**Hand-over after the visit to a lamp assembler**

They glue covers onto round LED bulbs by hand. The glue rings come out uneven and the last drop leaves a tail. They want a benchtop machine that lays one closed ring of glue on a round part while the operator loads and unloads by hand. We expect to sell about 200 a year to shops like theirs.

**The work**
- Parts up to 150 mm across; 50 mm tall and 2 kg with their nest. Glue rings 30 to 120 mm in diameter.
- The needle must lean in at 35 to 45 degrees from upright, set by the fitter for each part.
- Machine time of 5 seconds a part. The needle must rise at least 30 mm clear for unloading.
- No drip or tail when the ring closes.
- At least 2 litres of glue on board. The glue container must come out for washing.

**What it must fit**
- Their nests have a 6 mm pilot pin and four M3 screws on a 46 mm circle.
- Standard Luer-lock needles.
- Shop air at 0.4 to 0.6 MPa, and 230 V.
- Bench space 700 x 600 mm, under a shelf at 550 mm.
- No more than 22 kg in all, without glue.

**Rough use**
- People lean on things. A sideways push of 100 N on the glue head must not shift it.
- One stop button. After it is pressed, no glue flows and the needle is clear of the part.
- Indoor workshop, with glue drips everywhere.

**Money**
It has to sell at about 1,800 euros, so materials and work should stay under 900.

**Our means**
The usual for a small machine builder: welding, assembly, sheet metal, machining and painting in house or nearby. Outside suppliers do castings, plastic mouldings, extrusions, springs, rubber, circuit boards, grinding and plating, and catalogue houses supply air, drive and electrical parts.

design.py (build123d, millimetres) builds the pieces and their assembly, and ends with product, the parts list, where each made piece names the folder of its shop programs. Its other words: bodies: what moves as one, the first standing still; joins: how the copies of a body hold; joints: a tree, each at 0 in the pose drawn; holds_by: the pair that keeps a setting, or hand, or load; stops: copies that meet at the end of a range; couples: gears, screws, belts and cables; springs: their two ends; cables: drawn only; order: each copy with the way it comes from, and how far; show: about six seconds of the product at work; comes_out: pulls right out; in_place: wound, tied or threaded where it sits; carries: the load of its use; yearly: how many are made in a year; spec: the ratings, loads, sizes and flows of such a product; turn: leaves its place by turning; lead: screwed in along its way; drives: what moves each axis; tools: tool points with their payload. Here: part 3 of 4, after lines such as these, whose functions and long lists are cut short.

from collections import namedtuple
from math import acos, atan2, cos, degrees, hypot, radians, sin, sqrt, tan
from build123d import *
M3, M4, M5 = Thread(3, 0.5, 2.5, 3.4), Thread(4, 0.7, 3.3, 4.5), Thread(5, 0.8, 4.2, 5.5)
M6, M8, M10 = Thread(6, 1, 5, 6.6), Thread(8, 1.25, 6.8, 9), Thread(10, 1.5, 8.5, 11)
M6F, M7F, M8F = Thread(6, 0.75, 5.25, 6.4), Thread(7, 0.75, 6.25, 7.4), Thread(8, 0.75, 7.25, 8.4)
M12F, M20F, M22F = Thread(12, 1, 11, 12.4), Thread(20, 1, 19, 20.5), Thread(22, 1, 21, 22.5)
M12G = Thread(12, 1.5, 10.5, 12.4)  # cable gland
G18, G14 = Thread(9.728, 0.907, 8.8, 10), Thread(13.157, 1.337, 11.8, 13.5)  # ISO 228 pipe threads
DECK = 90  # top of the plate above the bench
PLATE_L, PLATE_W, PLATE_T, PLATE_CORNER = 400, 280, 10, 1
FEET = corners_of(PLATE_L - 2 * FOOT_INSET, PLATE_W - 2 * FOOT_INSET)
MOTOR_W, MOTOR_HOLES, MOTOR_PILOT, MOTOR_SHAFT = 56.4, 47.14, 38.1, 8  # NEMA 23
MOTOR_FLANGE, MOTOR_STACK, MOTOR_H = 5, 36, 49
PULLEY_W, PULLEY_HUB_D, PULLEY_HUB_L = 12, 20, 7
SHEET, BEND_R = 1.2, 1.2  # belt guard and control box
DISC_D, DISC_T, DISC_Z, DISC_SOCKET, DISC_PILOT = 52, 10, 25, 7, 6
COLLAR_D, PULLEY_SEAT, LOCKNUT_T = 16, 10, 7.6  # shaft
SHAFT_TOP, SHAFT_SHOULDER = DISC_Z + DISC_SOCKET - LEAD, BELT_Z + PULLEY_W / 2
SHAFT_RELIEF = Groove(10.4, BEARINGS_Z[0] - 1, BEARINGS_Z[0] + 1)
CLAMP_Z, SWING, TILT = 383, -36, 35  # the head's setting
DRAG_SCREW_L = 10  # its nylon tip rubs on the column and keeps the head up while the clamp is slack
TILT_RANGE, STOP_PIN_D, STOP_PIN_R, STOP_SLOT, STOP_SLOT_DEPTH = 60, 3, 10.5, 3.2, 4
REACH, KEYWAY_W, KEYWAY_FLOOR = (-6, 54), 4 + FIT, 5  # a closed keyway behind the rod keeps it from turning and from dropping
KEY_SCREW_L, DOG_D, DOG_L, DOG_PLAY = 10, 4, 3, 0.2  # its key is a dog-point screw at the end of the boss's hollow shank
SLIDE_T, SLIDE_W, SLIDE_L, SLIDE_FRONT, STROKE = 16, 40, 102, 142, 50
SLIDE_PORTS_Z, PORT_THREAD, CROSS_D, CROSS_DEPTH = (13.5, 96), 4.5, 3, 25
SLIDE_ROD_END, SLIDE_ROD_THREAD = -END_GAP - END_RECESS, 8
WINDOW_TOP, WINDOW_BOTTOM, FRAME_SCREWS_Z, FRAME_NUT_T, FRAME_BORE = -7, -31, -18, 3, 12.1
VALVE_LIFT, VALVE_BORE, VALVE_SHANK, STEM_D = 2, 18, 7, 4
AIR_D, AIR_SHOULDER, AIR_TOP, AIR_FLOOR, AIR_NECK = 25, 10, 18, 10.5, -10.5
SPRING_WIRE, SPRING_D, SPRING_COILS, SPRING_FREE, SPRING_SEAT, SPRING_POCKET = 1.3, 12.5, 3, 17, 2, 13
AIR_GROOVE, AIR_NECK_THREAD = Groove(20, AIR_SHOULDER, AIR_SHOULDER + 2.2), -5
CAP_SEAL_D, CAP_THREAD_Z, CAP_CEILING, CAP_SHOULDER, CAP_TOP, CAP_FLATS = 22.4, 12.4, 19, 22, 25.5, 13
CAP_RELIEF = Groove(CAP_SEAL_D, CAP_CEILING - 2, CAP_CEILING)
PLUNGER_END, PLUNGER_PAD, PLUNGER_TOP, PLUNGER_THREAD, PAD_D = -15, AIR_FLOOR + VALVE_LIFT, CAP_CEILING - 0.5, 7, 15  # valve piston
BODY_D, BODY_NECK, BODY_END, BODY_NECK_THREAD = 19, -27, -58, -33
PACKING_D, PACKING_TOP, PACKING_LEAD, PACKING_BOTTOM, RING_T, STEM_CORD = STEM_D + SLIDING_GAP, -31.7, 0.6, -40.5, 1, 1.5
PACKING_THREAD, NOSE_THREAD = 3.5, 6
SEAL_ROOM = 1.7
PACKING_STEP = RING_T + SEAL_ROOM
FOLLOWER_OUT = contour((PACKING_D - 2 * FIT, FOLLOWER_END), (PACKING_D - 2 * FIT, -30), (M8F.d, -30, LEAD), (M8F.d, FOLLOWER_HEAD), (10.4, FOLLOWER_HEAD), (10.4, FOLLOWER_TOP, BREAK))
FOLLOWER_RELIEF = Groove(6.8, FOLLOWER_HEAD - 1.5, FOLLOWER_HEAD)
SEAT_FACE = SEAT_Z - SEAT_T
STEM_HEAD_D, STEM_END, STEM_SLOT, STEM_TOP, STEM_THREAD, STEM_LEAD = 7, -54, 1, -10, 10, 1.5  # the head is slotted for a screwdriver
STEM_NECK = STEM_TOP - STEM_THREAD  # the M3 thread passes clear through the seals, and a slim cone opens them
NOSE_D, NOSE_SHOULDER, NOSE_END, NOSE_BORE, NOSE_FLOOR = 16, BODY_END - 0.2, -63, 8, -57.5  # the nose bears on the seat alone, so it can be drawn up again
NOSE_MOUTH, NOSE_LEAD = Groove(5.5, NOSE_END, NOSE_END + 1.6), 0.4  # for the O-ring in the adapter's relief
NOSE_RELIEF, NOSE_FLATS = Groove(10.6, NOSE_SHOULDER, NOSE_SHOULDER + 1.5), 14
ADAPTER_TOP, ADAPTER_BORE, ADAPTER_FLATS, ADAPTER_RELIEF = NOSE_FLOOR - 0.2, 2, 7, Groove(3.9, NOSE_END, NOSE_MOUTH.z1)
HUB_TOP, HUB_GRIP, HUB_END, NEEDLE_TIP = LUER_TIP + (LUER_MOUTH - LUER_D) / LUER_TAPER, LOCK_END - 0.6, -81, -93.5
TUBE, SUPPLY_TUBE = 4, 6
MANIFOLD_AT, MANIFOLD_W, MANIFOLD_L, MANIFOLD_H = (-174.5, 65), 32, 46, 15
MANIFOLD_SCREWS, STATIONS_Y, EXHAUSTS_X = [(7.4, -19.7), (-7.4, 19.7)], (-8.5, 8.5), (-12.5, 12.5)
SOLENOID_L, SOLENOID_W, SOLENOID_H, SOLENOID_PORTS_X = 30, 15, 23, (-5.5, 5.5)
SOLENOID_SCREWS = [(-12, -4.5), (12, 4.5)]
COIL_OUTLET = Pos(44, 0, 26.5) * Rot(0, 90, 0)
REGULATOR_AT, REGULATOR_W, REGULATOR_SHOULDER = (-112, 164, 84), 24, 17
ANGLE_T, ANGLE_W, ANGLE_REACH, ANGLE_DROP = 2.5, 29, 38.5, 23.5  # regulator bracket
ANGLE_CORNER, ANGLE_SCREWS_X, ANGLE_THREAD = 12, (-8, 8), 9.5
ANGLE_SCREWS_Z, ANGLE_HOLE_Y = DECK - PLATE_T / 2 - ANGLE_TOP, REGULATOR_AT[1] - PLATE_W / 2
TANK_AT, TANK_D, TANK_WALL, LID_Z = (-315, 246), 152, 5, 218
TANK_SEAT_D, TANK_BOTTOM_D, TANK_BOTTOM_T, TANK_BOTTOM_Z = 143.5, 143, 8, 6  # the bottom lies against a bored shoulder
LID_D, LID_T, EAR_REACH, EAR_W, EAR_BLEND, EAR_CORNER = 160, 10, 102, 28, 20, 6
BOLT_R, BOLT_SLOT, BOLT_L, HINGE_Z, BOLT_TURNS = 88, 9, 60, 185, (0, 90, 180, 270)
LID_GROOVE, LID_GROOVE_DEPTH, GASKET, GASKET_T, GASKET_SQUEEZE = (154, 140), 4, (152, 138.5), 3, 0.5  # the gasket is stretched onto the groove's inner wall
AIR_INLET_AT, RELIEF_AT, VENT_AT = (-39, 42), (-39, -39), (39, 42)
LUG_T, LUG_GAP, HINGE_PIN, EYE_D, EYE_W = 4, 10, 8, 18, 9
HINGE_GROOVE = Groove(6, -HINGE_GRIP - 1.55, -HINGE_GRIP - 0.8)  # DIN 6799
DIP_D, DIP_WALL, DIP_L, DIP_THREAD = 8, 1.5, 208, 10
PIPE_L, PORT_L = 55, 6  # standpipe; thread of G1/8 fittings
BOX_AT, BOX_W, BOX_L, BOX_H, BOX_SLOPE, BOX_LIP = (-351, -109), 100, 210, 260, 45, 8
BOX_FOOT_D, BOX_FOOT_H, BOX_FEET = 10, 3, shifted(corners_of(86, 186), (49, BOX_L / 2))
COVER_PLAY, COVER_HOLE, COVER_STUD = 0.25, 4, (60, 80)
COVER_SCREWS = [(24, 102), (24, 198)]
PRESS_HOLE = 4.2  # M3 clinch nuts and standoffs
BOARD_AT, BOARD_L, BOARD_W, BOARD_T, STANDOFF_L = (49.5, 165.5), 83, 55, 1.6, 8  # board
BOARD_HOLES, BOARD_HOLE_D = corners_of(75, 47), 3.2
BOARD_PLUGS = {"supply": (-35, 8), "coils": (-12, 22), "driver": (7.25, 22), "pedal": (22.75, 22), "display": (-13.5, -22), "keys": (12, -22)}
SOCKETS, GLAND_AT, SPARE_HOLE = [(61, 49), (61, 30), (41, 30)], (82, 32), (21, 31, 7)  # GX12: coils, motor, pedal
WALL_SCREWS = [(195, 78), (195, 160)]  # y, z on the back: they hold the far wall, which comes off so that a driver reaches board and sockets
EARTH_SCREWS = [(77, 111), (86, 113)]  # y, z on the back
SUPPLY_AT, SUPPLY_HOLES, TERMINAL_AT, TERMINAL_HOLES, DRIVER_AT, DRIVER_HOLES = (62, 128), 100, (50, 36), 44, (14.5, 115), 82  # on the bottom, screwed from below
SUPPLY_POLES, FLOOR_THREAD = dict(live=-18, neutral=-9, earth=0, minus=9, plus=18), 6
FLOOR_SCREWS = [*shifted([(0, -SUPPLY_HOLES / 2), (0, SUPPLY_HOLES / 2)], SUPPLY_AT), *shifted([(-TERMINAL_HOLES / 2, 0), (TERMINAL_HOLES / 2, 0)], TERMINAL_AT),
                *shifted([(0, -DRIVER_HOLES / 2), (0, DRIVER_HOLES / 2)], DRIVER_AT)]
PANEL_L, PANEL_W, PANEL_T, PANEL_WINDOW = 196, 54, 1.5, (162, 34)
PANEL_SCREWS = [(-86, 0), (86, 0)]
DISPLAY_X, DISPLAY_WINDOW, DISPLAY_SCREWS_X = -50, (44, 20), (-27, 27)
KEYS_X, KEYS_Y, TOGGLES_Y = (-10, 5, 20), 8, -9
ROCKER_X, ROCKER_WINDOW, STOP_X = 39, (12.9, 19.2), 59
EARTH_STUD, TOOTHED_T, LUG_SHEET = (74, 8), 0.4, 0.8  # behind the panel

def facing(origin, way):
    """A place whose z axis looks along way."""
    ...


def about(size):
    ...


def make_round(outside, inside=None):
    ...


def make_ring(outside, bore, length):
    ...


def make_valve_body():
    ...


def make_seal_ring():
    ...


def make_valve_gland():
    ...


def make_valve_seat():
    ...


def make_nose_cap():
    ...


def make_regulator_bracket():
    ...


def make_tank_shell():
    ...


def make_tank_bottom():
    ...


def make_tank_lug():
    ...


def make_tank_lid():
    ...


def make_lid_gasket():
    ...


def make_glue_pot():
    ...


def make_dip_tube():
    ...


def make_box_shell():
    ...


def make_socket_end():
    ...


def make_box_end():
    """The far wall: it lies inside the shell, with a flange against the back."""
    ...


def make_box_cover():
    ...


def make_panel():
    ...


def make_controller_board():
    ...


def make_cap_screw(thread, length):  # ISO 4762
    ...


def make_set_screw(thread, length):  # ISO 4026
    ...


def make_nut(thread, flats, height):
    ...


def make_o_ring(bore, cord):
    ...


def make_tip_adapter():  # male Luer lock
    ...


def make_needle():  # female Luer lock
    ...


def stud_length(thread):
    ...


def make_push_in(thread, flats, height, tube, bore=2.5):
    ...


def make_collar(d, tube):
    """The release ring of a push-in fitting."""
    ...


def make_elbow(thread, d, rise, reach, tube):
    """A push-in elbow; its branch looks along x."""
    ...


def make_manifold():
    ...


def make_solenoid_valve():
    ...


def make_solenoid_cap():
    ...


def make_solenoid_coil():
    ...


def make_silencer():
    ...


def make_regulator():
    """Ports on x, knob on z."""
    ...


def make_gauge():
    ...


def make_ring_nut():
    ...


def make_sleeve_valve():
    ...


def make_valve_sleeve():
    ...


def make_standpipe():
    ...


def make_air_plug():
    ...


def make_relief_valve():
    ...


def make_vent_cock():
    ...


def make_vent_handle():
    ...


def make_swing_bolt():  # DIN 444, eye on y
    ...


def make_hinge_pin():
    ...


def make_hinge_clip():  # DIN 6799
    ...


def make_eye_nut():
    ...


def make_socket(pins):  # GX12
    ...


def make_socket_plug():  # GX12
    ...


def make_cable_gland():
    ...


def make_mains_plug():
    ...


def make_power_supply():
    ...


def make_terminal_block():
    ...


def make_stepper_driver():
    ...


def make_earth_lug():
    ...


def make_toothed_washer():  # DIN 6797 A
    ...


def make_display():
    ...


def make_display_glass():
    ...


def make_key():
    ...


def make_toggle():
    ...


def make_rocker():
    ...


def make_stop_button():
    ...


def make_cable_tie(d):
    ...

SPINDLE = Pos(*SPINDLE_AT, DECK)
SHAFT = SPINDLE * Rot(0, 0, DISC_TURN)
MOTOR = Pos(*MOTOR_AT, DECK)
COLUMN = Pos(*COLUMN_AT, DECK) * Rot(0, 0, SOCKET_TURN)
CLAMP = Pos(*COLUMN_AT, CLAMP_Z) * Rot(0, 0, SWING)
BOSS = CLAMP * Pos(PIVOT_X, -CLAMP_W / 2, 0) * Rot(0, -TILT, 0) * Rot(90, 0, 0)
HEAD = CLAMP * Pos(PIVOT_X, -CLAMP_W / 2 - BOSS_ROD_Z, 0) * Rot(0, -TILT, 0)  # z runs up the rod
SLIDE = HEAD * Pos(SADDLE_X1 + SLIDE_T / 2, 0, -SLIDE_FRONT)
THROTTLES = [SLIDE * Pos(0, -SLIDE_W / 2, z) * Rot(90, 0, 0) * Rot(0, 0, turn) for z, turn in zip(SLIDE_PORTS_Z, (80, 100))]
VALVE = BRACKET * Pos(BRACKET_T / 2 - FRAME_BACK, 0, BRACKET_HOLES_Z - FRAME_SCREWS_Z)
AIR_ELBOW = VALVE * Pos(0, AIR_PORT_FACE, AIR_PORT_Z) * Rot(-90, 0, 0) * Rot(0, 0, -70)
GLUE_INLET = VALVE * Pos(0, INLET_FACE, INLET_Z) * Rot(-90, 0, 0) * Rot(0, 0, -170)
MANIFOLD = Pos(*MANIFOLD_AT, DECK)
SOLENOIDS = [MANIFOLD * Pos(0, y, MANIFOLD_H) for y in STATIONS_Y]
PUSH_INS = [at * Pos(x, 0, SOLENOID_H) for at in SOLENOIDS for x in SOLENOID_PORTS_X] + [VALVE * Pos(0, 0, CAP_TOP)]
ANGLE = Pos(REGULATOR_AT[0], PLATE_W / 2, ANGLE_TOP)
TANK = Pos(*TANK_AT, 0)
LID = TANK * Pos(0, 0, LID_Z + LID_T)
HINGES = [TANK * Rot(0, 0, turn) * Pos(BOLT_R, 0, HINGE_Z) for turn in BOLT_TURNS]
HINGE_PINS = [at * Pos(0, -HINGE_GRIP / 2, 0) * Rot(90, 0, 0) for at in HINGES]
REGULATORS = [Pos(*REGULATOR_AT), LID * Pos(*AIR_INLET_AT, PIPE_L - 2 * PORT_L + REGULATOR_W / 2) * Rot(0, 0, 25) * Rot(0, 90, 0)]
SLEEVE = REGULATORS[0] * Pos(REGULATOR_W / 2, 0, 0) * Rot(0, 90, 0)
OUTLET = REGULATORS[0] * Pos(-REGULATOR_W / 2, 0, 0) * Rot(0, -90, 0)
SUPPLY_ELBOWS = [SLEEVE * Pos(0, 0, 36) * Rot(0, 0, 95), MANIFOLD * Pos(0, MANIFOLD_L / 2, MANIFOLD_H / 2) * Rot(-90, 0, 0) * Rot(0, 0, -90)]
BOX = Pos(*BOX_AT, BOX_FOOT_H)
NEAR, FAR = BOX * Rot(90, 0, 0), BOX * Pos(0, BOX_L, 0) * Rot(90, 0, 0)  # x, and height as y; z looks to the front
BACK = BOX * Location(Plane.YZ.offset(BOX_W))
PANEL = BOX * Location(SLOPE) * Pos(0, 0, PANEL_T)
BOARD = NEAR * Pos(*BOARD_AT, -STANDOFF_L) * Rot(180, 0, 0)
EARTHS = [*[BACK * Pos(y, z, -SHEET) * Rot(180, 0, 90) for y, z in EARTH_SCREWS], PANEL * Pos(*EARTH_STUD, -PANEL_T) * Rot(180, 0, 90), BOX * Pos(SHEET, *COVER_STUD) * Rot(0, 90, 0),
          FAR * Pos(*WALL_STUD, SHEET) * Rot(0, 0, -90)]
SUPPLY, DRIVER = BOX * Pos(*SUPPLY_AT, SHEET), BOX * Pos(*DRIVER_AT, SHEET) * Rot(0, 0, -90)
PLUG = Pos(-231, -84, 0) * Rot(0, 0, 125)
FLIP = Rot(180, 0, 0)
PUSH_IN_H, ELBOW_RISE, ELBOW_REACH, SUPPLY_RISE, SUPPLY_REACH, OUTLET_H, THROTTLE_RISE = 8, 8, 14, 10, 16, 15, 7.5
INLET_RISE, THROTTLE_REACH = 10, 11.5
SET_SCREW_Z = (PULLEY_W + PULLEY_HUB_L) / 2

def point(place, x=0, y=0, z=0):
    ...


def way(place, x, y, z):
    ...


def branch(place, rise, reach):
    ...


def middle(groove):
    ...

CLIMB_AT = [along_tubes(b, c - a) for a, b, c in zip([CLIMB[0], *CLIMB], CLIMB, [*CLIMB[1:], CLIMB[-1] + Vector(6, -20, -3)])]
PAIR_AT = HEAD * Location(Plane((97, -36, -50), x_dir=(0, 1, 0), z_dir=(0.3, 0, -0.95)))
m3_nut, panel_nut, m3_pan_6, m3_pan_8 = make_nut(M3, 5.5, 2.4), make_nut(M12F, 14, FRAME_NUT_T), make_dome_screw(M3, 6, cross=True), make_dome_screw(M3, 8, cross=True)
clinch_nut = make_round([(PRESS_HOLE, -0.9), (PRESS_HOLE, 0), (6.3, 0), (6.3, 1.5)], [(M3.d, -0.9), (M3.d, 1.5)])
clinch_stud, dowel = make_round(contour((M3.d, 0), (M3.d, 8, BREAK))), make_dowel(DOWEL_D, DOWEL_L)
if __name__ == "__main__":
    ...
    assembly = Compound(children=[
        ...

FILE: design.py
        VALVE * make_valve_body(),  # Valve body-1
        *[VALVE * Pos(0, 0, PACKING_BOTTOM + k * PACKING_STEP) * make_seal_ring() for k in range(3)],  # Seal ring
        *[VALVE * Pos(0, 0, PACKING_BOTTOM + (k + 1) * PACKING_STEP - SEAL_ROOM / 2) * make_o_ring(STEM_D, STEM_CORD) for k in range(3)],  # Stem seal
        VALVE * make_valve_gland(),  # Valve gland-1
        VALVE * Pos(0, 0, SEAT_FACE) * make_valve_seat(),  # Valve seat-1
        VALVE * make_nose_cap(),  # Nose cap-1
        VALVE * make_tip_adapter(),  # Tip adapter-1
        VALVE * middle(ADAPTER_RELIEF) * make_o_ring(4, 1),  # Adapter seal-1
        VALVE * make_needle(),  # Needle-1
        GLUE_INLET * make_elbow(M5, 10, INLET_RISE, ELBOW_REACH, SUPPLY_TUBE),  # Glue inlet-1
        AIR_ELBOW * make_elbow(M5, 9.5, ELBOW_RISE, ELBOW_REACH, TUBE),  # Air elbow-1
        branch(AIR_ELBOW, ELBOW_RISE, ELBOW_REACH) * make_collar(9, TUBE),  # Air elbow collar-1
        *[at * make_push_in(M5, 8, PUSH_IN_H, TUBE) for at in PUSH_INS],  # Push-in
        *[at * Pos(0, 0, PUSH_IN_H) * make_collar(8, TUBE) for at in PUSH_INS],  # Push-in collar

        MANIFOLD * make_manifold(),  # Manifold-1
        *[MANIFOLD * Pos(x, y, MANIFOLD_H) * make_cap_screw(M3, 25) for x, y in MANIFOLD_SCREWS],  # Manifold screw
        MANIFOLD * facing((0, -MANIFOLD_L / 2, MANIFOLD_H / 2), (0, -1, 0)) * make_set_screw(G18, PORT_L),  # Port plug-1
        *[MANIFOLD * facing((x, -MANIFOLD_L / 2, 6), (0, -1, 0)) * make_silencer() for x in EXHAUSTS_X],  # Silencer
        *[at * make_solenoid_valve() for at in SOLENOIDS],  # Solenoid valve
        *[at * make_solenoid_cap() for at in SOLENOIDS],  # Solenoid cap
        *[at * make_solenoid_coil() for at in SOLENOIDS],  # Solenoid coil
        *[at * Pos(x, y, SOLENOID_H - 3) * make_cap_screw(M3, 25) for at in SOLENOIDS for x, y in SOLENOID_SCREWS],  # Solenoid screw

        ANGLE * make_regulator_bracket(),  # Regulator bracket-1
        *[ANGLE * facing((x, ANGLE_T, ANGLE_SCREWS_Z), (0, 1, 0)) * make_cap_screw(M4, 10) for x in ANGLE_SCREWS_X],  # Regulator screw
        *[at * make_regulator() for at in REGULATORS],  # Regulator
        *[at * facing((0, REGULATOR_W / 2, 0), (0, 1, 0)) * make_gauge() for at in REGULATORS],  # Gauge
        *[at * Pos(0, 0, REGULATOR_SHOULDER + z) * make_ring_nut() for at, z in zip(REGULATORS, (ANGLE_T, 0))],  # Ring nut
        SLEEVE * make_sleeve_valve(),  # Sleeve valve-1
        SLEEVE * make_valve_sleeve(),  # Valve sleeve-1
        *[at * make_elbow(G18, 12, SUPPLY_RISE, SUPPLY_REACH, SUPPLY_TUBE) for at in SUPPLY_ELBOWS],  # Supply elbow
        OUTLET * make_push_in(G18, 12, 12, SUPPLY_TUBE, 4.5),  # Supply fitting-1
        *[at * make_cable_tie(10.4) for at in [*CLIMB_AT[1:5], CLIMB_AT[-1]]],  # Tube tie
        PAIR_AT * make_cable_tie(8.6),  # Pair tie-1

        TANK * make_tank_shell(),  # Tank shell-1
        TANK * Pos(0, 0, TANK_BOTTOM_Z) * make_tank_bottom(),  # Tank bottom-1
        TANK * Pos(0, 0, TANK_BOTTOM_Z + TANK_BOTTOM_T) * make_glue_pot(),  # Glue pot-1
        *[at * Pos(0, y, 0) * Rot(90, 0, 0) * make_tank_lug() for at in HINGES for y in (-LUG_GAP / 2, LUG_GAP / 2 + LUG_T)],  # Tank lug
        *[at * make_swing_bolt() for at in HINGES],  # Swing bolt
        *[at * make_hinge_pin() for at in HINGE_PINS],  # Hinge pin
        *[at * Pos(0, 0, HINGE_GROOVE.z0) * Rot(0, 0, 180) * make_hinge_clip() for at in HINGE_PINS],  # Hinge clip
        TANK * Pos(0, 0, LID_Z + LID_GROOVE_DEPTH - GASKET_T) * make_lid_gasket(),  # Lid gasket-1
        TANK * Pos(0, 0, LID_Z) * make_tank_lid(),  # Tank lid-1
        *[at * Pos(0, 0, LID_Z + LID_T - HINGE_Z) * make_ring(16, 8.4, 1.6) for at in HINGES],  # Lid washer
        *[at * Pos(0, 0, LID_Z + LID_T + 1.6 - HINGE_Z) * Rot(0, 0, turn) * make_eye_nut() for at, turn in zip(HINGES, (70, 50, 0, 90))],  # Eye nut
        LID * make_push_in(G14, 17, OUTLET_H, SUPPLY_TUBE, DIP_D),  # Glue outlet-1
        LID * Pos(0, 0, OUTLET_H) * make_collar(18, SUPPLY_TUBE),  # Glue outlet collar-1
        LID * Pos(0, 0, -DIP_L) * make_dip_tube(),  # Dip tube-1
        LID * Pos(*AIR_INLET_AT, -PORT_L) * make_standpipe(),  # Standpipe-1
        REGULATORS[1] * facing((-REGULATOR_W / 2, 0, 0), (-1, 0, 0)) * make_air_plug(),  # Air plug-1
        LID * Pos(*RELIEF_AT) * make_relief_valve(),  # Relief valve-1
        LID * Pos(*VENT_AT) * make_vent_cock(),  # Vent cock-1
        LID * Pos(*VENT_AT) * Pos(0, -10, 11) * Rot(90, 0, 0) * make_vent_handle(),  # Vent handle-1

        BOX * make_box_shell(),  # Box shell-1
        NEAR * Pos(0, 0, -SHEET) * make_socket_end(),  # Socket end-1
        FAR * make_box_end(),  # Box end-1
        BOX * make_box_cover(),  # Box cover-1
        *[NEAR * Pos(x, z, -2 * SHEET - COVER_PLAY) * FLIP * clinch_nut for x, z in COVER_SCREWS],  # Clinch nut
        *[FAR * Pos(x, z, 2 * SHEET + COVER_PLAY) * clinch_nut for x, z in COVER_SCREWS],  # Clinch nut
        *[PANEL * Pos(x, y, -PANEL_T - SHEET) * FLIP * clinch_nut for x, y in PANEL_SCREWS],  # Clinch nut
        *[BACK * Pos(y, z, -2 * SHEET) * FLIP * clinch_nut for y, z in WALL_SCREWS],  # Clinch nut
        *[BOX * Pos(x, y) * make_round([(8.4, -BOX_FOOT_H), (BOX_FOOT_D, 0)]) for x, y in BOX_FEET],  # Box foot
        *[at * m3_pan_6 for x, z in COVER_SCREWS for at in (NEAR * Pos(x, z), FAR * Pos(x, z) * FLIP)],  # Cover screw
        *[BOARD * Pos(x, y, -STANDOFF_L) * make_ring(PRESS_HOLE, M3.d, STANDOFF_L) for x, y in BOARD_HOLES],  # Standoff
        BOARD * make_controller_board(),  # Controller board-1
        *[BOARD * Pos(x, y, BOARD_T) * m3_pan_6 for x, y in BOARD_HOLES],  # Board screw
        SUPPLY * make_power_supply(),  # Power supply-1
        BOX * Pos(*TERMINAL_AT, SHEET) * make_terminal_block(),  # Terminal block-1
        DRIVER * make_stepper_driver(),  # Stepper driver-1
        *[BOX * Pos(x, y) * FLIP * m3_pan_6 for x, y in FLOOR_SCREWS],  # Floor screw
        *[BACK * Pos(y, z) * m3_pan_8 for y, z in WALL_SCREWS + EARTH_SCREWS],  # Back screw
        *[at * Pos(0, 0, -sheet) * clinch_stud for at, sheet in zip(EARTHS[2:], (PANEL_T, SHEET, SHEET))],  # Earth stud
        *[at * make_earth_lug() for at in EARTHS],  # Earth lug
        *[at * Pos(0, 0, LUG_SHEET) * make_toothed_washer() for at in EARTHS],  # Toothed washer
        *[at * Pos(0, 0, TOOTHED_T + LUG_SHEET) * m3_nut for at in EARTHS],  # Earth nut
        NEAR * Pos(*SOCKETS[0]) * make_socket(4),  # Coil socket-1
        NEAR * Pos(*SOCKETS[1]) * make_socket(5),  # Motor socket-1
        NEAR * Pos(*SOCKETS[2]) * make_socket(2),  # Pedal socket-1
        *[NEAR * Pos(x, z, -SHEET) * FLIP * panel_nut for x, z in SOCKETS],  # Socket nut
        NEAR * Pos(*SOCKETS[0]) * make_socket_plug(),  # Coil plug-1
        NEAR * Pos(*SOCKETS[1]) * make_socket_plug(),  # Motor plug-1
        NEAR * Pos(*GLAND_AT) * Rot(0, 0, 30) * make_cable_gland(),  # Cable gland-1
        NEAR * Pos(*GLAND_AT, -SHEET) * FLIP * Rot(0, 0, 30) * make_nut(M12G, 15, 4),  # Gland nut-1
        PANEL * Pos(0, 0, -PANEL_T) * make_panel(),  # Panel-1
        *[PANEL * Pos(x, y) * m3_pan_6 for x, y in PANEL_SCREWS],  # Panel screw
        PANEL * Pos(DISPLAY_X, 0) * make_display(),  # Display-1
        PANEL * Pos(DISPLAY_X, 0) * make_display_glass(),  # Display glass-1
        *[PANEL * Pos(DISPLAY_X + x, 0, 3) * m3_pan_8 for x in DISPLAY_SCREWS_X],  # Display screw
        *[PANEL * Pos(DISPLAY_X + x, 0, -PANEL_T) * FLIP * m3_nut for x in DISPLAY_SCREWS_X],  # Display nut
        *[PANEL * Pos(x, KEYS_Y, -PANEL_T) * make_key() for x in KEYS_X],  # Key
        *[PANEL * Pos(x, KEYS_Y) * make_nut(M7F, 9, 1.8) for x in KEYS_X],  # Key nut
        *[PANEL * Pos(x, TOGGLES_Y, -PANEL_T) * make_toggle() for x in KEYS_X],  # Toggle
        *[PANEL * Pos(x, TOGGLES_Y) * make_nut(M6F, 8, 1.6) for x in KEYS_X],  # Toggle nut
        PANEL * Pos(ROCKER_X, 0) * Rot(0, 0, 90) * make_rocker(),  # Mains switch-1
        PANEL * Pos(STOP_X, 0) * make_stop_button(),  # Stop button-1
        PANEL * Pos(STOP_X, 0, -PANEL_T) * FLIP * panel_nut,  # Stop button nut-1
        PLUG * make_mains_plug(),  # Mains plug-1
    ])


# ================================================================ product
def copies(name, count, first=1):
    return [f"{name}-{k}" for k in range(first, first + count)]


def one(*names):
    return [f"{name}-1" for name in names]


def two(*names):
    return [copy for name in names for copy in copies(name, 2)]


def thread(size, start, end, male=False):
    """A thread between two points, or between two heights on the piece's z axis."""
    ends = [p if isinstance(p, tuple) else (0, 0, p) for p in (start, end)]
    return {"male": male, "d": size.d, "pitch": size.pitch, "from": ends[0], "to": ends[1]}


def stud(size):
    return thread(size, 0, -stud_length(size), male=True)


def made(name, material, finish, *threads, **more):
    return {name: {"folder": name.lower().replace(" ", "_"), "material": material, "finish": finish, **({"threads": list(threads)} if threads else {}), **more}}


def unit(bought, finish, material, grams, *threads, **more):
    return {"bought": bought, "finish": finish, "material": material, "grams": grams, **({"threads": list(threads)} if threads else {}), **more}


def standard(bought, finish=None):
    return {"bought": bought, **({"finish": finish} if finish else {})}


def put(names, place=Pos(), toward=(0, 0, 1), travel=40):
    return {"put": [names] if isinstance(names, str) else names, "from": way(place, *toward), "travel": travel}


def group(name, *steps):
    return {"group": name, "steps": list(steps)}


def first(*names):
    return {"put": list(names)}


def lead(d, finish, *stations):
    """A cable or tube through (body, point) stations; a third item fixes its direction there."""
    points = [Vector(s[1]) for s in stations]
    ways = [(b - a).normalized() for a, b in zip(points, points[1:])]
    ways = [(a + b).normalized() for a, b in zip([ways[0], *ways], [*ways, ways[-1]])]
    return {"d": d, "finish": finish, "through": [[s[0], p, Vector(s[2]) if len(s) > 2 else w] for s, p, w in zip(stations, points, ways)]}


def on(body, place, *points):
    return [(body, point(place, *p)) for p in points]


def fixed(*points):
    return [("frame", p) for p in points]


def out_of(body, place, z=0):
    return body, point(place, z=z), way(place, 0, 0, 1)


def into(body, place, z=0):
    return body, point(place, z=z), way(place, 0, 0, -1)


def air_tube(port, lane, finish, *rest):
    return lead(TUBE, finish, out_of("frame", PUSH_INS[port], PUSH_IN_H + 2), *[("frame" if k < 4 else "clamp" if k < 6 else "pivot", point(at, *lane), way(at, 0, 0, 1)) for k, at in enumerate(CLIMB_AT)], *rest)


def wire(d, finish, *points):
    """A lead inside the box: corners in the box's own coordinates, terminals as places."""
    return lead(d, finish, *[("frame", p.position if isinstance(p, Location) else point(BOX, *p)) for p in points])


def behind_panel(x, y, depth):
    return PANEL * Pos(x, y, -depth)


def on_supply(pole):
    return SUPPLY * Pos(SUPPLY_POLES[pole], -59, 14)


def on_driver(x):
    return DRIVER * Pos(x, 0, 58)


def on_board(name):
    return BOARD * Pos(*BOARD_PLUGS[name], BOARD_T)


ALU, STEEL, STAINLESS, BRASS, S235, DC01, ACETAL = "aluminium 6061-T6", "steel C45", "stainless steel 303", "brass C360", "mild steel S235", "steel DC01", "acetal (POM)"
SATIN, INOX, TANK_PAINT, BOX_PAINT, BLACK, BLUE, RUBBER = "aluminium", "stainless steel", "#44586a paint", "#b9c0b2 paint", "black plastic", "#2a55c8 plastic", "black rubber"
MOTOR_NAME, FOOT_NAME = "stepper motor NEMA 23, 1.8 deg, 24 V 3 A, 1 N m, shaft 8 x 32", "levelling foot M10, 88 high, with 42 mm pad and fixing lug"
SLIDE_NAME = "twin-rod air cylinder, 10 bore x 50 stroke, M5 ports, greased, with bumpers, 0.15 to 0.8 MPa"
SOLENOID_NAME, REGULATOR_NAME = "5/2 solenoid valve M5, 24 V 2.5 W", "air regulator G1/8 with gauge, 0.05 to 0.7 MPa"
THROTTLE_NAME, PUSH_IN_NAME, ELBOW_NAME = "meter-out throttle elbow M5 for 4 mm tube", "push-in fitting M5 for 4 mm tube", "push-in elbow M5 for 4 mm tube"
SLEEVE_NAME, OUTLET_NAME, VENT_NAME, DISPLAY_NAME = "hand sleeve valve G1/8", "push-in fitting G1/4 for 6 mm hose, tapped M8x0.75 below", "ball cock G1/8 with sintered silencer", "LCD module 8 x 2 with bezel, I2C, 5 V 0.1 W"
PANEL_NUT = unit("panel nut M12x1, 14 across flats", "brass", BRASS, 1.5, thread(M12F, 0, FRAME_NUT_T))
PULLEY_THREAD = thread(M4, (PULLEY_HUB_D / 2, 0, SET_SCREW_Z), (PULLEY_SEAT / 2, 0, SET_SCREW_Z))
UP, DOWN, X, Y, MINUS_X, MINUS_Y = (0, 0, 1), (0, 0, -1), (1, 0, 0), (0, 1, 0), (-1, 0, 0), (0, -1, 0)
EARTH, EARTH_STACK = "green and yellow plastic", ("Earth lug", "Toothed washer", "Earth nut")  # on faces that are masked from the paint
LANE = TUBE / 2 + 0.1
LOWEST = -118  # at the drawn tilt the needle is then 3 above the plate

product = {
    "name": "Circular glue dispensing machine",
    "yearly": 200,
    "pieces": {
        **made("Base plate", ALU, "#c3d0d2 anodised aluminium", *[thread(M10, (x, y, 0), (x, y, -PLATE_T)) for x, y in FEET]),
        **made("Belt guard", DC01, "zinc steel"),
        **made("Spindle housing", STEEL, "chrome"),
        **made("Spindle shaft", STEEL, "steel", thread(M12F, SHAFT_SHOULDER, SHAFT_RELIEF.z0, male=True)),
        **made("Inner spacer", STEEL, "steel"),
        **made("Outer spacer", STEEL, "steel"),
        **made("Fixture disc", STEEL, "chrome"),
        **made("Column foot", STEEL, "chrome"),
        **made("Column", STEEL, "chrome"),
        **made("Column clamp", STEEL, "chrome"),
        **made("Pivot boss", STEEL, "chrome"),
        **made("Head rod", STEEL, "chrome"),
        **made("Rod clamp", ALU, SATIN),
        **made("End plate", ALU, "#1c1e20 anodised aluminium"),
        **made("Valve bracket", ALU, SATIN),
        **made("Valve frame", ALU, SATIN),
        **made("Valve cylinder", ALU, SATIN, thread(M12F, AIR_NECK, AIR_NECK_THREAD, male=True), thread(M22F, AIR_GROOVE.z1, AIR_TOP, male=True)),
        **made("Valve cap", ALU, SATIN, thread(M22F, CAP_THREAD_Z, CAP_RELIEF.z0)),
        **made("Valve piston", STAINLESS, "stainless steel", thread(M3, PLUNGER_END, PLUNGER_END + PLUNGER_THREAD)),
        **made("Valve spring", "spring steel", "steel"),
        **made("Valve stem", STAINLESS, "stainless steel", thread(M3, STEM_TOP, STEM_NECK + M3.pitch, male=True)),
        **made("Valve body", ALU, SATIN, thread(M12F, BODY_NECK, BODY_NECK_THREAD, male=True), thread(M8F, BODY_NECK, BODY_NECK - PACKING_THREAD), thread(M12F, BODY_END, BODY_END + NOSE_THREAD)),
        **made("Seal ring", "PTFE", "white plastic"),
        **made("Valve gland", BRASS, "brass", thread(M8F, FOLLOWER_RELIEF.z0, FOLLOWER_OUT[1][1], male=True)),
        **made("Valve seat", ACETAL, "white plastic"),
        **made("Nose cap", ALU, SATIN, thread(M12F, NOSE_RELIEF.z1, SEAT_FACE - 0.5, male=True), thread(M5, NOSE_MOUTH.z1, NOSE_FLOOR)),
        **made("Regulator bracket", S235, "zinc steel"),
        **made("Tank shell", S235, TANK_PAINT),
        **made("Tank bottom", S235, TANK_PAINT),
        **made("Tank lug", S235, TANK_PAINT),
        **made("Tank lid", S235, TANK_PAINT),
        **made("Lid gasket", "rubber NBR", RUBBER),
        **made("Dip tube", "stainless steel 304", "stainless steel", thread(M8F, DIP_L, DIP_L - DIP_THREAD, male=True)),
        **made("Box shell", DC01, BOX_PAINT),
        **made("Socket end", DC01, BOX_PAINT),
        **made("Box end", DC01, BOX_PAINT),
        **made("Box cover", DC01, BOX_PAINT),
        **made("Panel", "aluminium 5052-H32", "#2589b5 paint"),
        **made("Controller board", "FR4", "green plastic"),
        "Foot": unit(FOOT_NAME, "chrome", S235, 133, thread(M10, 25, DECK - 2, male=True)),
        "Foot pad": unit(FOOT_NAME, "#d2641e plastic", "PA6", 8),
        "Foot nut": standard("ISO4032 M10"),
        "Motor flange": unit(MOTOR_NAME, SATIN, "aluminium A380", 50),
        "Motor stator": unit(MOTOR_NAME, "black paint", "electrical steel M400-50A", 370),
        "Motor cap": unit(MOTOR_NAME, SATIN, "aluminium A380", 70),
        "Motor rotor": unit(MOTOR_NAME, "steel", STEEL, 190),
        "Motor screw": standard("ISO4762 M4x22", INOX),
        "Motor washer": standard("ISO7089 M4"),
        "Motor nut": standard("ISO10511 M4"),
        "Motor pulley": unit("timing pulley HTD 3M, 20 teeth, bore 8", SATIN, ALU, 12, PULLEY_THREAD),
        "Spindle pulley": unit("timing pulley HTD 3M, 40 teeth, bore 10", SATIN, ALU, 36, PULLEY_THREAD),
        "Pulley screw": standard("ISO4026 M4x6"),
        "Belt": unit("timing belt HTD 426-3M-9", RUBBER, "rubber CR", 10),
        "Guard screw": standard("ISO7045 M3x6"),
        "Housing screw": standard("ISO4762 M4x12", INOX),
        "Bearing outer ring": standard("BEARING 6001"),
        "Bearing inner ring": standard("BEARING 6001"),
        "Circlip": unit("circlip DIN 472 28 x 1.2", "blackened steel", "spring steel", 1.8, flexible=True),
        "Locknut": unit("self-locking bearing nut GUK M12x1", "zinc steel", STEEL, 11, thread(M12F, 0, LOCKNUT_T)),
        "Disc screw": standard("ISO4026 M4x10"),
        "Column screw": standard("ISO4762 M5x12", INOX),
        "Column set screw": standard("ISO4026 M6x6", INOX),
        "Column pinch screw": standard("ISO4762 M6x20"),  # this and the pivot's are class 12.9, tightened to 16 N m
        "Drag screw": unit("set screw M6x10 with nylon tip", INOX, STAINLESS, 1.7, thread(M6, 0, -DRAG_SCREW_L, male=True)),
        "Pivot pinch screw": standard("ISO4762 M6x25"),
        "Stop pin": unit("hardened dowel pin ISO 8734, 3 m6 x 16", "steel", "bearing steel 100Cr6", 0.9),
        "Key screw": unit("dog-point set screw ISO 4028 M6x10, 45H", "blackened steel", "alloy steel 42CrMo4", 1.4, thread(M6, 0, DOG_L - KEY_SCREW_L, male=True)),
        "Pivot washer": unit("large washer ISO 7093 M8", "zinc steel", S235, 6),
        "Pivot screw": standard("ISO7380 M8x16"),
        "Rod knob": unit("flat knurled thumb screw DIN 653 M6x8, brass tip", "blackened steel", S235, 19, thread(M6, 0, -8, male=True)),
        "Rod pinch screw": standard("ISO4762 M5x20", INOX),
        "Slide screw": standard("ISO4762 M3x20", INOX),
        "Slide body": unit(SLIDE_NAME, SATIN, "aluminium 6063-T6", 145, *[thread(M5, (0, -SLIDE_W / 2, z), (0, PORT_THREAD - SLIDE_W / 2, z)) for z in SLIDE_PORTS_Z]),
        "Slide rod": unit(SLIDE_NAME, "chrome", STEEL, 25, thread(M3, SLIDE_ROD_END, SLIDE_ROD_END + SLIDE_ROD_THREAD)),
        "Dowel": standard("ISO2338 3x10"),
        "Throttle": unit(THROTTLE_NAME, "#d5d8d2 plastic", "PBT-GF30", 4, stud(M5)),
        "Throttle collar": unit(THROTTLE_NAME, "#d5d8d2 plastic", ACETAL, 0.2),
        "Throttle needle": unit(THROTTLE_NAME, "nickel", BRASS, 1.2),
        "Rod screw": standard("ISO10642 M3x10"),
        "Bracket screw": standard("ISO4762 M3x12", INOX),
        "Valve screw": standard("ISO7380 M3x12", INOX),
        "Frame nut": PANEL_NUT,
        "Cap seal": standard("ORING 20x1.5"),
        "Valve piston seal": standard("ORING 15x1.5"),
        "Shank seal": standard("ORING 4x1.5"),
        "Stop nut": standard("ISO4032 M3", INOX),
        "Stem seal": standard("ORING 4x1.5"),
        "Adapter seal": standard("ORING 4x1"),
        "Tip adapter": unit("male Luer-lock adapter M5, 7 across flats", "nickel", BRASS, 3.5, thread(M5, ADAPTER_RELIEF.z1, ADAPTER_TOP, male=True)),
        "Needle": unit("all-metal dispensing needle 18 G x 1/2 in, Luer-lock hub", "stainless steel", "stainless steel 304", 2.8),
        "Glue inlet": unit("compression elbow M5 for 6 mm hose", "stainless steel", "stainless steel 304", 6, stud(M5)),
        "Air elbow": unit(ELBOW_NAME, BLACK, "PBT-GF30", 4, stud(M5)),
        "Air elbow collar": unit(ELBOW_NAME, BLUE, ACETAL, 0.2),
        "Push-in": unit(PUSH_IN_NAME, "brass", BRASS, 3, stud(M5)),
        "Push-in collar": unit(PUSH_IN_NAME, BLUE, ACETAL, 0.2),
        "Manifold": unit("manifold for two 5/2 valves", SATIN, ALU, 50, *[thread(M5, (x, -MANIFOLD_L / 2, 6), (x, 6 - MANIFOLD_L / 2, 6)) for x in EXHAUSTS_X],
                         *[thread(G18, (0, s * MANIFOLD_L / 2, MANIFOLD_H / 2), (0, s * (MANIFOLD_L / 2 - 7.5), MANIFOLD_H / 2)) for s in (-1, 1)],
                         *[thread(M3, (x, y + station, MANIFOLD_H), (x, y + station, MANIFOLD_H - 6.5)) for station in STATIONS_Y for x, y in SOLENOID_SCREWS]),
        "Manifold screw": standard("ISO4762 M3x25", INOX),
        "Port plug": unit("socket plug G1/8", "blackened steel", S235, 3, stud(G18)),
        "Silencer": unit("sintered silencer M5", "brass", BRASS, 3, stud(M5)),
        "Solenoid valve": unit(SOLENOID_NAME, "#d5d8d2 paint", "aluminium A380", 35, *[thread(M5, (x, 0, SOLENOID_H), (x, 0, SOLENOID_H - 5)) for x in SOLENOID_PORTS_X]),
        "Solenoid cap": unit(SOLENOID_NAME, BLACK, "PA6-GF30", 2),
        "Solenoid coil": unit(SOLENOID_NAME, BLACK, "PA6-GF30", 45),
        "Solenoid screw": standard("ISO4762 M3x25"),
        "Regulator screw": standard("ISO4762 M4x10"),
        "Regulator": unit(REGULATOR_NAME, "black paint", "aluminium A380", 70, thread(M20F, REGULATOR_SHOULDER, 24, male=True),
                          *[thread(G18, (s * REGULATOR_W / 2, 0, 0), (s * (REGULATOR_W / 2 - PORT_L - 1.5), 0, 0)) for s in (-1, 1)]),
        "Gauge": unit(REGULATOR_NAME, "black paint", DC01, 25),
        "Ring nut": unit("regulator ring nut M20x1", "#d03a44 plastic", ACETAL, 2, thread(M20F, 0, 4.5)),
        "Sleeve valve": unit(SLEEVE_NAME, "nickel", BRASS, 22, stud(G18), thread(G18, 36, 36 - PORT_L - 1.5)),
        "Valve sleeve": unit(SLEEVE_NAME, "#1478b4 paint", ALU, 7),
        "Supply elbow": unit("push-in elbow G1/8 for 6 mm tube", BLACK, "PBT-GF30", 9, stud(G18)),
        "Supply fitting": unit("push-in fitting G1/8 for 6 mm tube", "brass", BRASS, 9, stud(G18)),
        "Tube tie": unit("cable tie 2.5 x 100", "white plastic", "PA6", 0.2),
        "Pair tie": unit("cable tie 2.5 x 80", "white plastic", "PA6", 0.2),
        "Swing bolt": unit("eye bolt DIN 444 B M8x60", "zinc steel", S235, 34, thread(M8, BOLT_L, BOLT_L - 22, male=True)),
        "Hinge pin": unit("headed clevis pin 8 x 22 with clip groove", "zinc steel", STEEL, 10),
        "Hinge clip": standard("DIN6799 6"),
        "Lid washer": standard("ISO7089 M8", INOX),
        "Eye nut": unit("eye nut M8, ring 32.6 x 20", "stainless steel", "stainless steel 304", 28, thread(M8, 0, 9)),
        "Glue outlet": unit(OUTLET_NAME, "brass", BRASS, 28, stud(G14), thread(M8F, 0, -stud_length(G14))),
        "Glue outlet collar": unit(OUTLET_NAME, BLUE, ACETAL, 1),
        "Standpipe": unit("pipe nipple G1/8 x 55", "stainless steel", "stainless steel 304", 22, thread(G18, 0, PORT_L, male=True), thread(G18, PIPE_L, PIPE_L - PORT_L, male=True)),
        "Air plug": unit("quick coupling plug G1/8", "nickel", S235, 12, stud(G18)),
        "Glue pot": unit("stainless beaker 135 x 195, 2.7 l", "stainless steel", "stainless steel 304", 470),
        "Relief valve": unit("relief valve G1/8, 0.6 MPa", "#b4281e paint", BRASS, 20, stud(G18)),  # 1.2 times the working pressure; the tank is water-tested at 0.9 MPa
        "Vent cock": unit(VENT_NAME, "brass", BRASS, 35, stud(G18)),
        "Vent handle": unit(VENT_NAME, "#1c3c82 plastic", DC01, 5),
        "Clinch nut": standard("CLINCH M3"),
        "Cover screw": standard("ISO7045 M3x6"),
        "Standoff": standard("STANDOFF M3x8"),
        "Board screw": standard("ISO7045 M3x6"),
        "Box foot": standard("FOOT 10x3"),
        "Power supply": unit("slim switching power supply 230 V to 24 V 100 W", SATIN, "aluminium 5052-H32", 340, *[thread(M3, (0, y, 0), (0, y, FLOOR_THREAD)) for y in about(SUPPLY_HOLES)]),
        "Terminal block": unit("mains terminal block, 3 poles, with fuse 250 V T2A and M3 inserts", "white plastic", "PA6 V0", 20, *[thread(M3, (x, 0, 0), (x, 0, FLOOR_THREAD)) for x in about(TERMINAL_HOLES)]),
        "Stepper driver": unit("stepper driver 24 V 3.2 A, 8 microsteps", "black paint", ALU, 160, *[thread(M3, (x, 0, 0), (x, 0, FLOOR_THREAD)) for x in about(DRIVER_HOLES)]),
        "Floor screw": standard("ISO7045 M3x6"),
        "Back screw": standard("ISO7045 M3x8"),
        "Earth lug": unit("earth ring terminal M3", "brass", "brass C260", 0.6),
        "Earth stud": standard("STUD M3x8"),
        "Toothed washer": unit("toothed lock washer DIN 6797 A M3", "zinc steel", "spring steel", 0.05),
        "Earth nut": standard("ISO4032 M3"),
        **{f"{use} socket": unit(f"panel socket GX12, {pins} pins, 5 A", "nickel", "zinc", 7, thread(M12F, 0, -8, male=True), thread(M12F, 1.5, 7, male=True)) for use, pins in (("Coil", 4), ("Motor", 5))},
        "Pedal socket": unit("panel socket GX12, 2 pins, 5 A", "nickel", "zinc", 7, thread(M12F, 0, -8, male=True)),  # its front thread is for the pedal's plug
        "Socket nut": {**PANEL_NUT, "finish": "nickel"},
        **{f"{use} plug": unit(f"keyed cable plug GX12, {pins} pins, 5 A", "nickel", "zinc", 12, thread(M12F, 2.5, 7)) for use, pins in (("Coil", 4), ("Motor", 5))},
        "Cable gland": standard("GLAND M12", BLACK),
        "Gland nut": unit("gland nut M12x1.5", BLACK, "PA6", 0.6, thread(M12G, 0, 4)),
        "Panel screw": standard("ISO7045 M3x6"),
        "Display": unit(DISPLAY_NAME, BLACK, "ABS", 18),
        "Display glass": unit(DISPLAY_NAME, "#2d4a1e plastic", "glass", 2),
        "Display screw": standard("ISO7045 M3x8"),
        "Display nut": standard("ISO4032 M3"),
        "Key": unit("push button 7 mm, make contact, 5 V", "#c0281e plastic", "PC", 2, thread(M7F, 0, 4.5, male=True)),
        "Key nut": unit("panel nut M7x0.75", "nickel", BRASS, 0.4, thread(M7F, 0, 1.8)),
        "Toggle": unit("toggle switch 6 mm, on-off, 5 V", "nickel", BRASS, 4, thread(M6F, 0, 6, male=True)),
        "Toggle nut": unit("panel nut M6x0.75", "nickel", BRASS, 0.35, thread(M6F, 0, 1.6)),
        "Mains switch": standard("SWITCH rocker", "#5a1410 plastic"),
        "Stop button": unit("latching stop button 12 mm, break contact, 24 V 5 A", "#c0281e plastic", "PC", 6, thread(M12F, 0, -9, male=True)),
        "Stop button nut": {**PANEL_NUT, "finish": "nickel"},
        "Mains plug": unit("mains plug, 3 pins, 250 V 10 A", BLACK, "PVC", 30),
    },
    "bodies": {
        "frame": one("Base plate"),
        "spindle": one("Spindle shaft", "Inner spacer", "Locknut", "Fixture disc", "Disc screw", "Spindle pulley") + two("Bearing inner ring") + ["Pulley screw-2"],
        "rotor": one("Motor rotor", "Motor pulley", "Pulley screw"),
        "clamp": one("Column clamp", "Column pinch screw", "Drag screw", "Pivot pinch screw") + ["Tube tie-4"],
        "pivot": one("Pivot boss", "Key screw", "Pivot washer", "Pivot screw", "Rod knob") + two("Stop pin") + ["Tube tie-5"],
        "arm": one("Head rod", "Rod clamp", "Rod pinch screw", "Slide body") + two("Slide screw", "Dowel", "Throttle", "Throttle collar", "Throttle needle"),
        "head": one("End plate", "Valve bracket", "Valve frame", "Valve cylinder", "Valve spring", "Cap seal", "Valve cap", "Valve body", "Valve gland", "Valve seat", "Nose cap", "Tip adapter", "Adapter seal", "Needle",
                    "Glue inlet", "Air elbow", "Air elbow collar", "Pair tie") + ["Push-in-5", "Push-in collar-5"] + copies("Seal ring", 3) + copies("Stem seal", 3) + copies("Dowel", 4, 3)
                + two("Slide rod", "Rod screw", "Bracket screw", "Valve screw", "Frame nut"),
        "stem": one("Valve piston", "Valve piston seal", "Shank seal", "Stop nut", "Valve stem"),
    },
    # Set screws, the key screw, the tip adapter and the screws of slide and valve take thread locker; pipe threads and the dip tube take sealant; the valve's O-rings are greased.
    "joins": [
        *[[ring, "Spindle housing-1", "press"] for ring in two("Bearing outer ring")],  # K7 seats and a k5 journal, drawn at the nominal size
        *[[ring, "Spindle shaft-1", "press"] for ring in two("Bearing inner ring")],
        ["Circlip-1", "Spindle housing-1", "snap"],
        *[[f"Hinge clip-{k}", f"Hinge pin-{k}", "snap"] for k in range(1, 5)],
        ["Mains switch-1", "Panel-1", "snap"],
        ["Earth stud-1", "Panel-1", "press"],
        ["Earth stud-2", "Box cover-1", "press"],
        *[[part, "Box end-1", "press"] for part in ["Earth stud-3", *copies("Clinch nut", 2, 7)]],
        *[[pin, "Pivot boss-1", "press"] for pin in two("Stop pin")],
        ["Rod clamp-1", "Head rod-1", "clamp"],
        *[[f"Dowel-{k}", piece, "press"] for k, piece in enumerate(one("Rod clamp", "Rod clamp", "End plate", "End plate", "Valve bracket", "Valve bracket"), 1)],
        ["Needle-1", "Tip adapter-1", "press"],  # the Luer cone, drawn home by the lock
        ["Lid gasket-1", "Tank lid-1", "press"],
        ["Glue pot-1", "Tank bottom-1", "rests"],
        *[[foot, "Box shell-1", "glue"] for foot in copies("Box foot", 4)],
        *[[piece, "Tank shell-1", "weld"] for piece in one("Tank bottom") + copies("Tank lug", 8)],  # fillet welds
        ["Socket end-1", "Box shell-1", "weld"],  # TIG corner seam, ground flush
        *[[nut, "Box cover-1", "press"] for nut in copies("Clinch nut", 4)],
        *[[nut, "Box shell-1", "press"] for nut in copies("Clinch nut", 2, 5)],
        *[[standoff, "Socket end-1", "press"] for standoff in copies("Standoff", 4)],
    ],

    "joints": [
        {"name": "spindle", "type": "hinge", "on": "frame", "moves": "spindle", "at": point(SPINDLE), "axis": UP},
        {"name": "motor", "type": "hinge", "on": "frame", "moves": "rotor", "at": point(MOTOR), "axis": UP},
        # The column is bare and has no stop: the drag screw keeps the head up while its clamp is slack. The range is what tubes, tank and plate leave it; at full tilt it goes 55 lower
        {"name": "height", "type": "turn-slide", "on": "frame", "moves": "clamp", "at": point(CLAMP), "axis": UP, "range": {"slide": [LOWEST, 26], "turn": [-45, 45]}, "comes_out": True,
         "holds_by": ["Column clamp-1", "Column-1"]},
        {"name": "tilt", "type": "hinge", "on": "clamp", "moves": "pivot", "at": point(BOSS), "axis": way(BOSS, *UP), "range": [-TILT, TILT_RANGE - TILT], "holds_by": ["Column clamp-1", "Pivot boss-1"]},
        {"name": "reach", "type": "slide", "on": "pivot", "moves": "arm", "at": point(HEAD), "axis": way(HEAD, *DOWN), "range": list(REACH), "holds_by": ["Rod knob-1", "Head rod-1"]},
        {"name": "slide", "type": "slide", "on": "arm", "moves": "head", "at": point(SLIDE), "axis": way(HEAD, *DOWN), "range": [0, STROKE]},
        {"name": "valve", "type": "slide", "on": "head", "moves": "stem", "at": point(VALVE), "axis": way(HEAD, *DOWN), "range": [0, VALVE_LIFT]},
    ],
    "stops": [
        *[{"joint": "tilt", "at": angle, "between": ["Stop pin-1", "Column clamp-1"]} for angle in (-TILT, TILT_RANGE - TILT)],
        *[{"joint": "reach", "at": end, "between": ["Key screw-1", "Head rod-1"]} for end in REACH],
        *[{"joint": "slide", "at": end, "between": ["Slide rod-1", "Slide body-1"]} for end in (0, STROKE)],
        {"joint": "valve", "at": 0, "between": ["Valve stem-1", "Valve seat-1"]},
        {"joint": "valve", "at": VALVE_LIFT, "between": ["Valve piston-1", "Valve cylinder-1"]},
    ],
    "springs": [{"copy": "Valve spring-1", "from": ["head", point(VALVE, z=SPRING_SEAT)], "to": ["stem", point(VALVE, z=PLUNGER_PAD)]}],
    "couples": [{"follows": "motor", "drive": "spindle", "between": ["Motor pulley-1", "Spindle pulley-1"], "belt": "Belt-1"}],
    "drives": [
        {"joint": "spindle", "by": ["Motor stator-1", "Motor rotor-1"], "rated": 1.2, "peak": 2, "speed": 1200},  # 2:1, 200 rpm
        {"joint": "slide", "by": ["Slide body-1", "Slide rod-1"], "rated": 50, "peak": 78, "speed": 200},  # two 10 mm bores at 0.5 MPa, back and forth
        {"joint": "valve", "by": ["Valve cylinder-1", "Valve piston-1"], "rated": 105, "peak": 127, "speed": 50},  # 18 mm bore at 0.5 MPa, both ways; without air the spring shuts it
    ],
    "tools": [{"on": "Fixture disc-1", "at": point(SPINDLE, z=DISC_Z + DISC_T), "payload_kg": 2}, {"on": "Needle-1", "at": point(VALVE, z=NEEDLE_TIP), "payload_kg": 0.02}],
    # Mains, 230 V 0.6 A: plug, gland, fused terminal block, rocker switch, power supply; the plug's earth has its own screw on the back wall.
    # Earth: from a second screw to the power supply and the terminal block, and on to the studs of panel, cover and far wall and to the motor's socket.
    # 24 V 4.2 A: power supply, stop button (it cuts both drives), then stepper driver and controller board.
    # 5 V 0.5 A: converter on the board, for its processor, the display, the keys and the driver's inputs.
    # Motor, 3 A a phase: stepper driver, 5-pin socket, motor cable with earth core. No encoder, brake or fan.
    # Slide and glue coils, 24 V 0.1 A each: transistors on the board, 4-pin socket, coil cable.
    # Keys, toggles, display and the pedal's socket: plugs on the board.
    # The board's plugs are JST XH, no two alike: supply 2 ways, pedal 3, coils 4, driver 5, display 6, keys 7.
    # Air, 0.5 MPa: sleeve valve, regulator, manifold, two valves, four tubes. The tank takes shop air at its own regulator.
    "cables": [
        air_tube(0, (-LANE, -LANE), RUBBER, *on("arm", HEAD, (18, -12, 22), (17, -22, 0)), into("arm", branch(THROTTLES[1], THROTTLE_RISE, THROTTLE_REACH), 2)),
        air_tube(1, (LANE, -LANE), RUBBER, *on("arm", HEAD, (23, -9, 20), (26, -17, -4), (31, -25, -42), (31, -26, -80)), into("arm", branch(THROTTLES[0], THROTTLE_RISE, THROTTLE_REACH), 2)),
        air_tube(2, (-LANE, LANE), "#7fae96 plastic", *on("head", HEAD, (76, -37, -20)), ("head", point(PAIR_AT, -LANE), way(PAIR_AT, *UP)),
                 *on("head", HEAD, (92, -31, -68), (73, -16, -84), (54, -3, -99)), into("head", PUSH_INS[4], PUSH_IN_H + 2)),
        air_tube(3, (LANE, LANE), RUBBER, *on("head", HEAD, (78, -33, -22)), ("head", point(PAIR_AT, LANE), way(PAIR_AT, *UP)),
                 *on("head", HEAD, (98, -24, -78), (86, -5, -100), (67, 13, -116)), into("head", branch(AIR_ELBOW, ELBOW_RISE, ELBOW_REACH), 2)),
        lead(SUPPLY_TUBE, "#4f7f5c plastic", out_of("frame", OUTLET, 12), *fixed((-163, 161, 108), (-169, 150, 160), (-178, 127, 195), (-184, 105, 168)), into("frame", branch(SUPPLY_ELBOWS[1], SUPPLY_RISE, SUPPLY_REACH))),
        # Glue hose from the tank to the valve, with its slack on the bench
        lead(SUPPLY_TUBE, "clear", out_of("frame", LID, OUTLET_H + 3),
             *fixed((-311, 266, 265), (-299, 303, 248), (-288, 336, 208), (-280, 342, 120), (-268, 326, 36), (-236, 282, 5), (-186, 236, 4), (-150, 212, 20), (-141, 204, 70), (-140, 192, 140), (-136, 162, 208), (-122, 130, 252)),
             ("clamp", (-98, 108, 272)), *on("head", VALVE, (-48, 24, -28)), into("head", branch(GLUE_INLET, INLET_RISE, ELBOW_REACH))),
        lead(5, RUBBER, out_of("frame", MOTOR * facing((-MOTOR_W / 2, 0, MOTOR_STACK + 4), MINUS_X), 2),
             *fixed((43, 77, 110), (14, 76, 105), (-16, 78, 107), (-44, 81, 114), (-87, 86, 131), (-120, 86, 133), (-146, 89, 133), (-161, 110, 122), (-168, 140, 100), (-174, 152, 62), (-192, 135, 14), (-219, 108, 3), (-225, 76, 3), (-216, 42, 3),
                    (-202, -20, 3), (-201, -80, 6), (-222, -120, 8), (-255, -149, 17), (-282, -150, 27)), into("frame", NEAR * Pos(*SOCKETS[1]), 28)),
        lead(4, RUBBER, out_of("frame", SOLENOIDS[1] * COIL_OUTLET, 3),
             *fixed((-111, 86, 124), (-109, 112, 113), (-128, 128, 110), (-150, 141, 99), (-158, 152, 62), (-184, 140, 20), (-213, 104, 3), (-220, 74, 3), (-210, 40, 3), (-190, -15, 3), (-163, -55, 3), (-176, -84, 8), (-212, -104, 14),
                    (-243, -136, 25), (-272, -150, 42)), into("frame", NEAR * Pos(*SOCKETS[0]), 28)),
        lead(3, RUBBER, out_of("frame", SOLENOIDS[0] * COIL_OUTLET, 3), *fixed((-117, 61, 126), (-118, 70, 118)), into("frame", SOLENOIDS[1] * facing((44, 0, 16), X))),
        lead(6, RUBBER, out_of("frame", PLUG * facing((-22, 0, 9), MINUS_X)), *fixed((-200, -104, 20), (-174, -86, 18), (-164, -60, 14), (-184, -42, 12), (-201, -58, 12), (-190, -78, 12), (-174, -68, 20), (-182, -52, 24), (-203, -64, 24), (-210, -92, 25), (-225, -122, 26), (-252, -143, 31)),
             into("frame", NEAR * Pos(*GLAND_AT), 22), *on("frame", BOX, (GLAND_AT[0], 8, GLAND_AT[1]))),
        # Wiring inside the box
        wire(1.8, "brown plastic", (82, 8, 32), (76, 22, 30), (62, 31, 19)),
        wire(1.8, "blue plastic", (82, 8, 32), (72, 20, 34), (50, 32, 14)),
        wire(1.8, EARTH, (82, 8, 32), (88, 30, 45), (94, 66, 80), (97, 77, 100)),
        wire(1.8, "brown plastic", (62, 41, 19), (58, 50, 60), (50, 62, 170), behind_panel(ROCKER_X, -3, 17)),
        wire(1.8, "brown plastic", behind_panel(ROCKER_X, 3, 17), (56, 68, 190), (46, 68, 60), on_supply("live")),
        wire(1.8, "blue plastic", (50, 39.5, 14), (51, 52, 30), on_supply("neutral")),
        wire(1.8, EARTH, (97, 86, 102), (88, 80, 70), (66, 70, 40), on_supply("earth")),
        wire(1.8, EARTH, (97, 86, 102), (92, 84, 85), (62, 52, 52), (42, 42, 28), (39, 39.5, 14)),
        wire(1.8, EARTH, (39, 32.5, 14), (42, 30, 24), (54, 24, 28), (61, 12, 30)),
        wire(1.8, EARTH, (39, 39.5, 14), (36, 46, 50), (38, 52, 130), (44, 36, 205), EARTHS[2] * Pos(17, 0, 8), EARTHS[2] * Pos(11, 0, 2)),
        wire(1.8, EARTH, (39, 32.5, 14), (34, 34, 40), (26, 44, 66), (22, 56, 44), (18, 62, 22), (9, 62, 36), EARTHS[3] * Pos(22, 0, 6), EARTHS[3] * Pos(11, 0, 2)),
        wire(1.8, EARTH, (97, 86, 102), (86, 100, 84), (76, 130, 110), (68, 160, 60), (62, 188, 66), EARTHS[4] * Pos(22, 0, 6), EARTHS[4] * Pos(11, 0, 2)),
        wire(2.2, "red plastic", on_supply("plus"), (76, 60, 70), (62, 46, 180), behind_panel(STOP_X - 2.5, 0, 25)),
        wire(2.2, "red plastic", behind_panel(STOP_X + 2.5, 0, 25), (52, 50, 198), (38, 125, 135), (18, 144, 85), on_driver(-29)),
        wire(2.2, BLACK, on_supply("minus"), (69, 70, 46), (46, 112, 80), (22, 134, 80), on_driver(-21)),
        wire(3, BLACK, on_driver(-25), (12, 137, 90), (14, 90, 140), (15, 40, 157), on_board("supply")),
        wire(5, RUBBER, on_driver(-10), (16, 120, 80), (30, 92, 84), (46, 60, 66), (56, 40, 40), (61, 12, 30)),
        wire(3.5, "grey plastic", on_driver(17), (15, 97, 92), (38, 72, 135), (55, 40, 144), on_board("driver")),
        wire(3.5, "grey plastic", on_board("coils"), (40, 32, 132), (58, 34, 72), (61, 12, 49)),
        wire(2.5, "grey plastic", on_board("pedal"), (72, 32, 130), (46, 32, 56), (41, 12, 30)),
        wire(3, "grey plastic", on_board("display"), (34, 40, 187), (40, 125, 205), behind_panel(DISPLAY_X, 0, 11)),
        *[wire(2, "grey plastic", on_board("keys") * Pos(2.5 * k, 0, 0), (64, 40, 187), (58, BOX_L / 2 - x - 10, 212), behind_panel(x, KEYS_Y, 16.5)) for k, x in enumerate(KEYS_X)],
        *[wire(2, "grey plastic", on_board("keys") * Pos(-2.5 * (k + 1), 0, 0), (56, 40, 183), (44, BOX_L / 2 - x - 10, 198), behind_panel(x, TOGGLES_Y, 16.5)) for k, x in enumerate(KEYS_X)],
    ],
    "order": [
        first("Base plate-1"),
        *[step for k in range(1, 5) for step in (group(f"foot {k}", first(f"Foot-{k}", f"Foot pad-{k}"), put(f"Foot nut-{k}")), put(f"@foot {k}", toward=DOWN))],
        group("spindle", first("Spindle housing-1"), put(one("Bearing outer ring", "Bearing inner ring")), put(one("Outer spacer", "Inner spacer")), put(["Bearing outer ring-2", "Bearing inner ring-2"]),
              put("Circlip-1"), put("Spindle shaft-1", travel=70), put("Locknut-1", toward=DOWN)),
        put("@spindle", travel=50), put(copies("Housing screw", 4)), put("Fixture disc-1"), put("Disc screw-1", SHAFT, X),
        put(one("Motor flange", "Motor stator", "Motor cap", "Motor rotor")), put(copies("Motor screw", 4), travel=70), put(copies("Motor washer", 4), toward=DOWN), put(copies("Motor nut", 4), toward=DOWN),
        put(one("Motor pulley", "Spindle pulley"), toward=DOWN), put("Pulley screw-1", toward=X), put("Pulley screw-2", SHAFT, X),
        {"put": ["Belt-1"], "in_place": "wound"},  # endless: it is rolled over the flange with the motor slid in
        put("Belt guard-1", toward=DOWN), put(copies("Guard screw", 4), toward=DOWN),
        put("Column foot-1"), put(copies("Column screw", 4), travel=50),
        group("air valves", first("Manifold-1"), put("Port plug-1", toward=MINUS_Y), put(two("Silencer"), toward=MINUS_Y), put("Supply elbow-2", toward=Y),
              *[put([f"Solenoid {part}-{k}" for part in ("valve", "cap", "coil")]) for k in (1, 2)], put(copies("Solenoid screw", 4)), *[put([f"Push-in-{k}", f"Push-in collar-{k}"]) for k in range(1, 5)]),
        put("@air valves", travel=60), put(two("Manifold screw"), travel=60),
        put("Regulator bracket-1", toward=Y), put(two("Regulator screw"), toward=Y),
        group("air inlet", first("Regulator-1", "Gauge-1"), put(one("Sleeve valve", "Valve sleeve"), toward=X), put("Supply elbow-1", toward=X), put("Supply fitting-1", toward=MINUS_X)),
        put("@air inlet", toward=DOWN, travel=50), put("Ring nut-1"),
        put("Column-1", travel=60), put(copies("Column set screw", 3), COLUMN, X),
        group("fluid body", first("Valve body-1"), *[put(f"{part}-{k}", VALVE) for k in (1, 2, 3) for part in ("Seal ring", "Stem seal")], put("Valve gland-1", VALVE), put("Valve seat-1", VALVE, DOWN)),
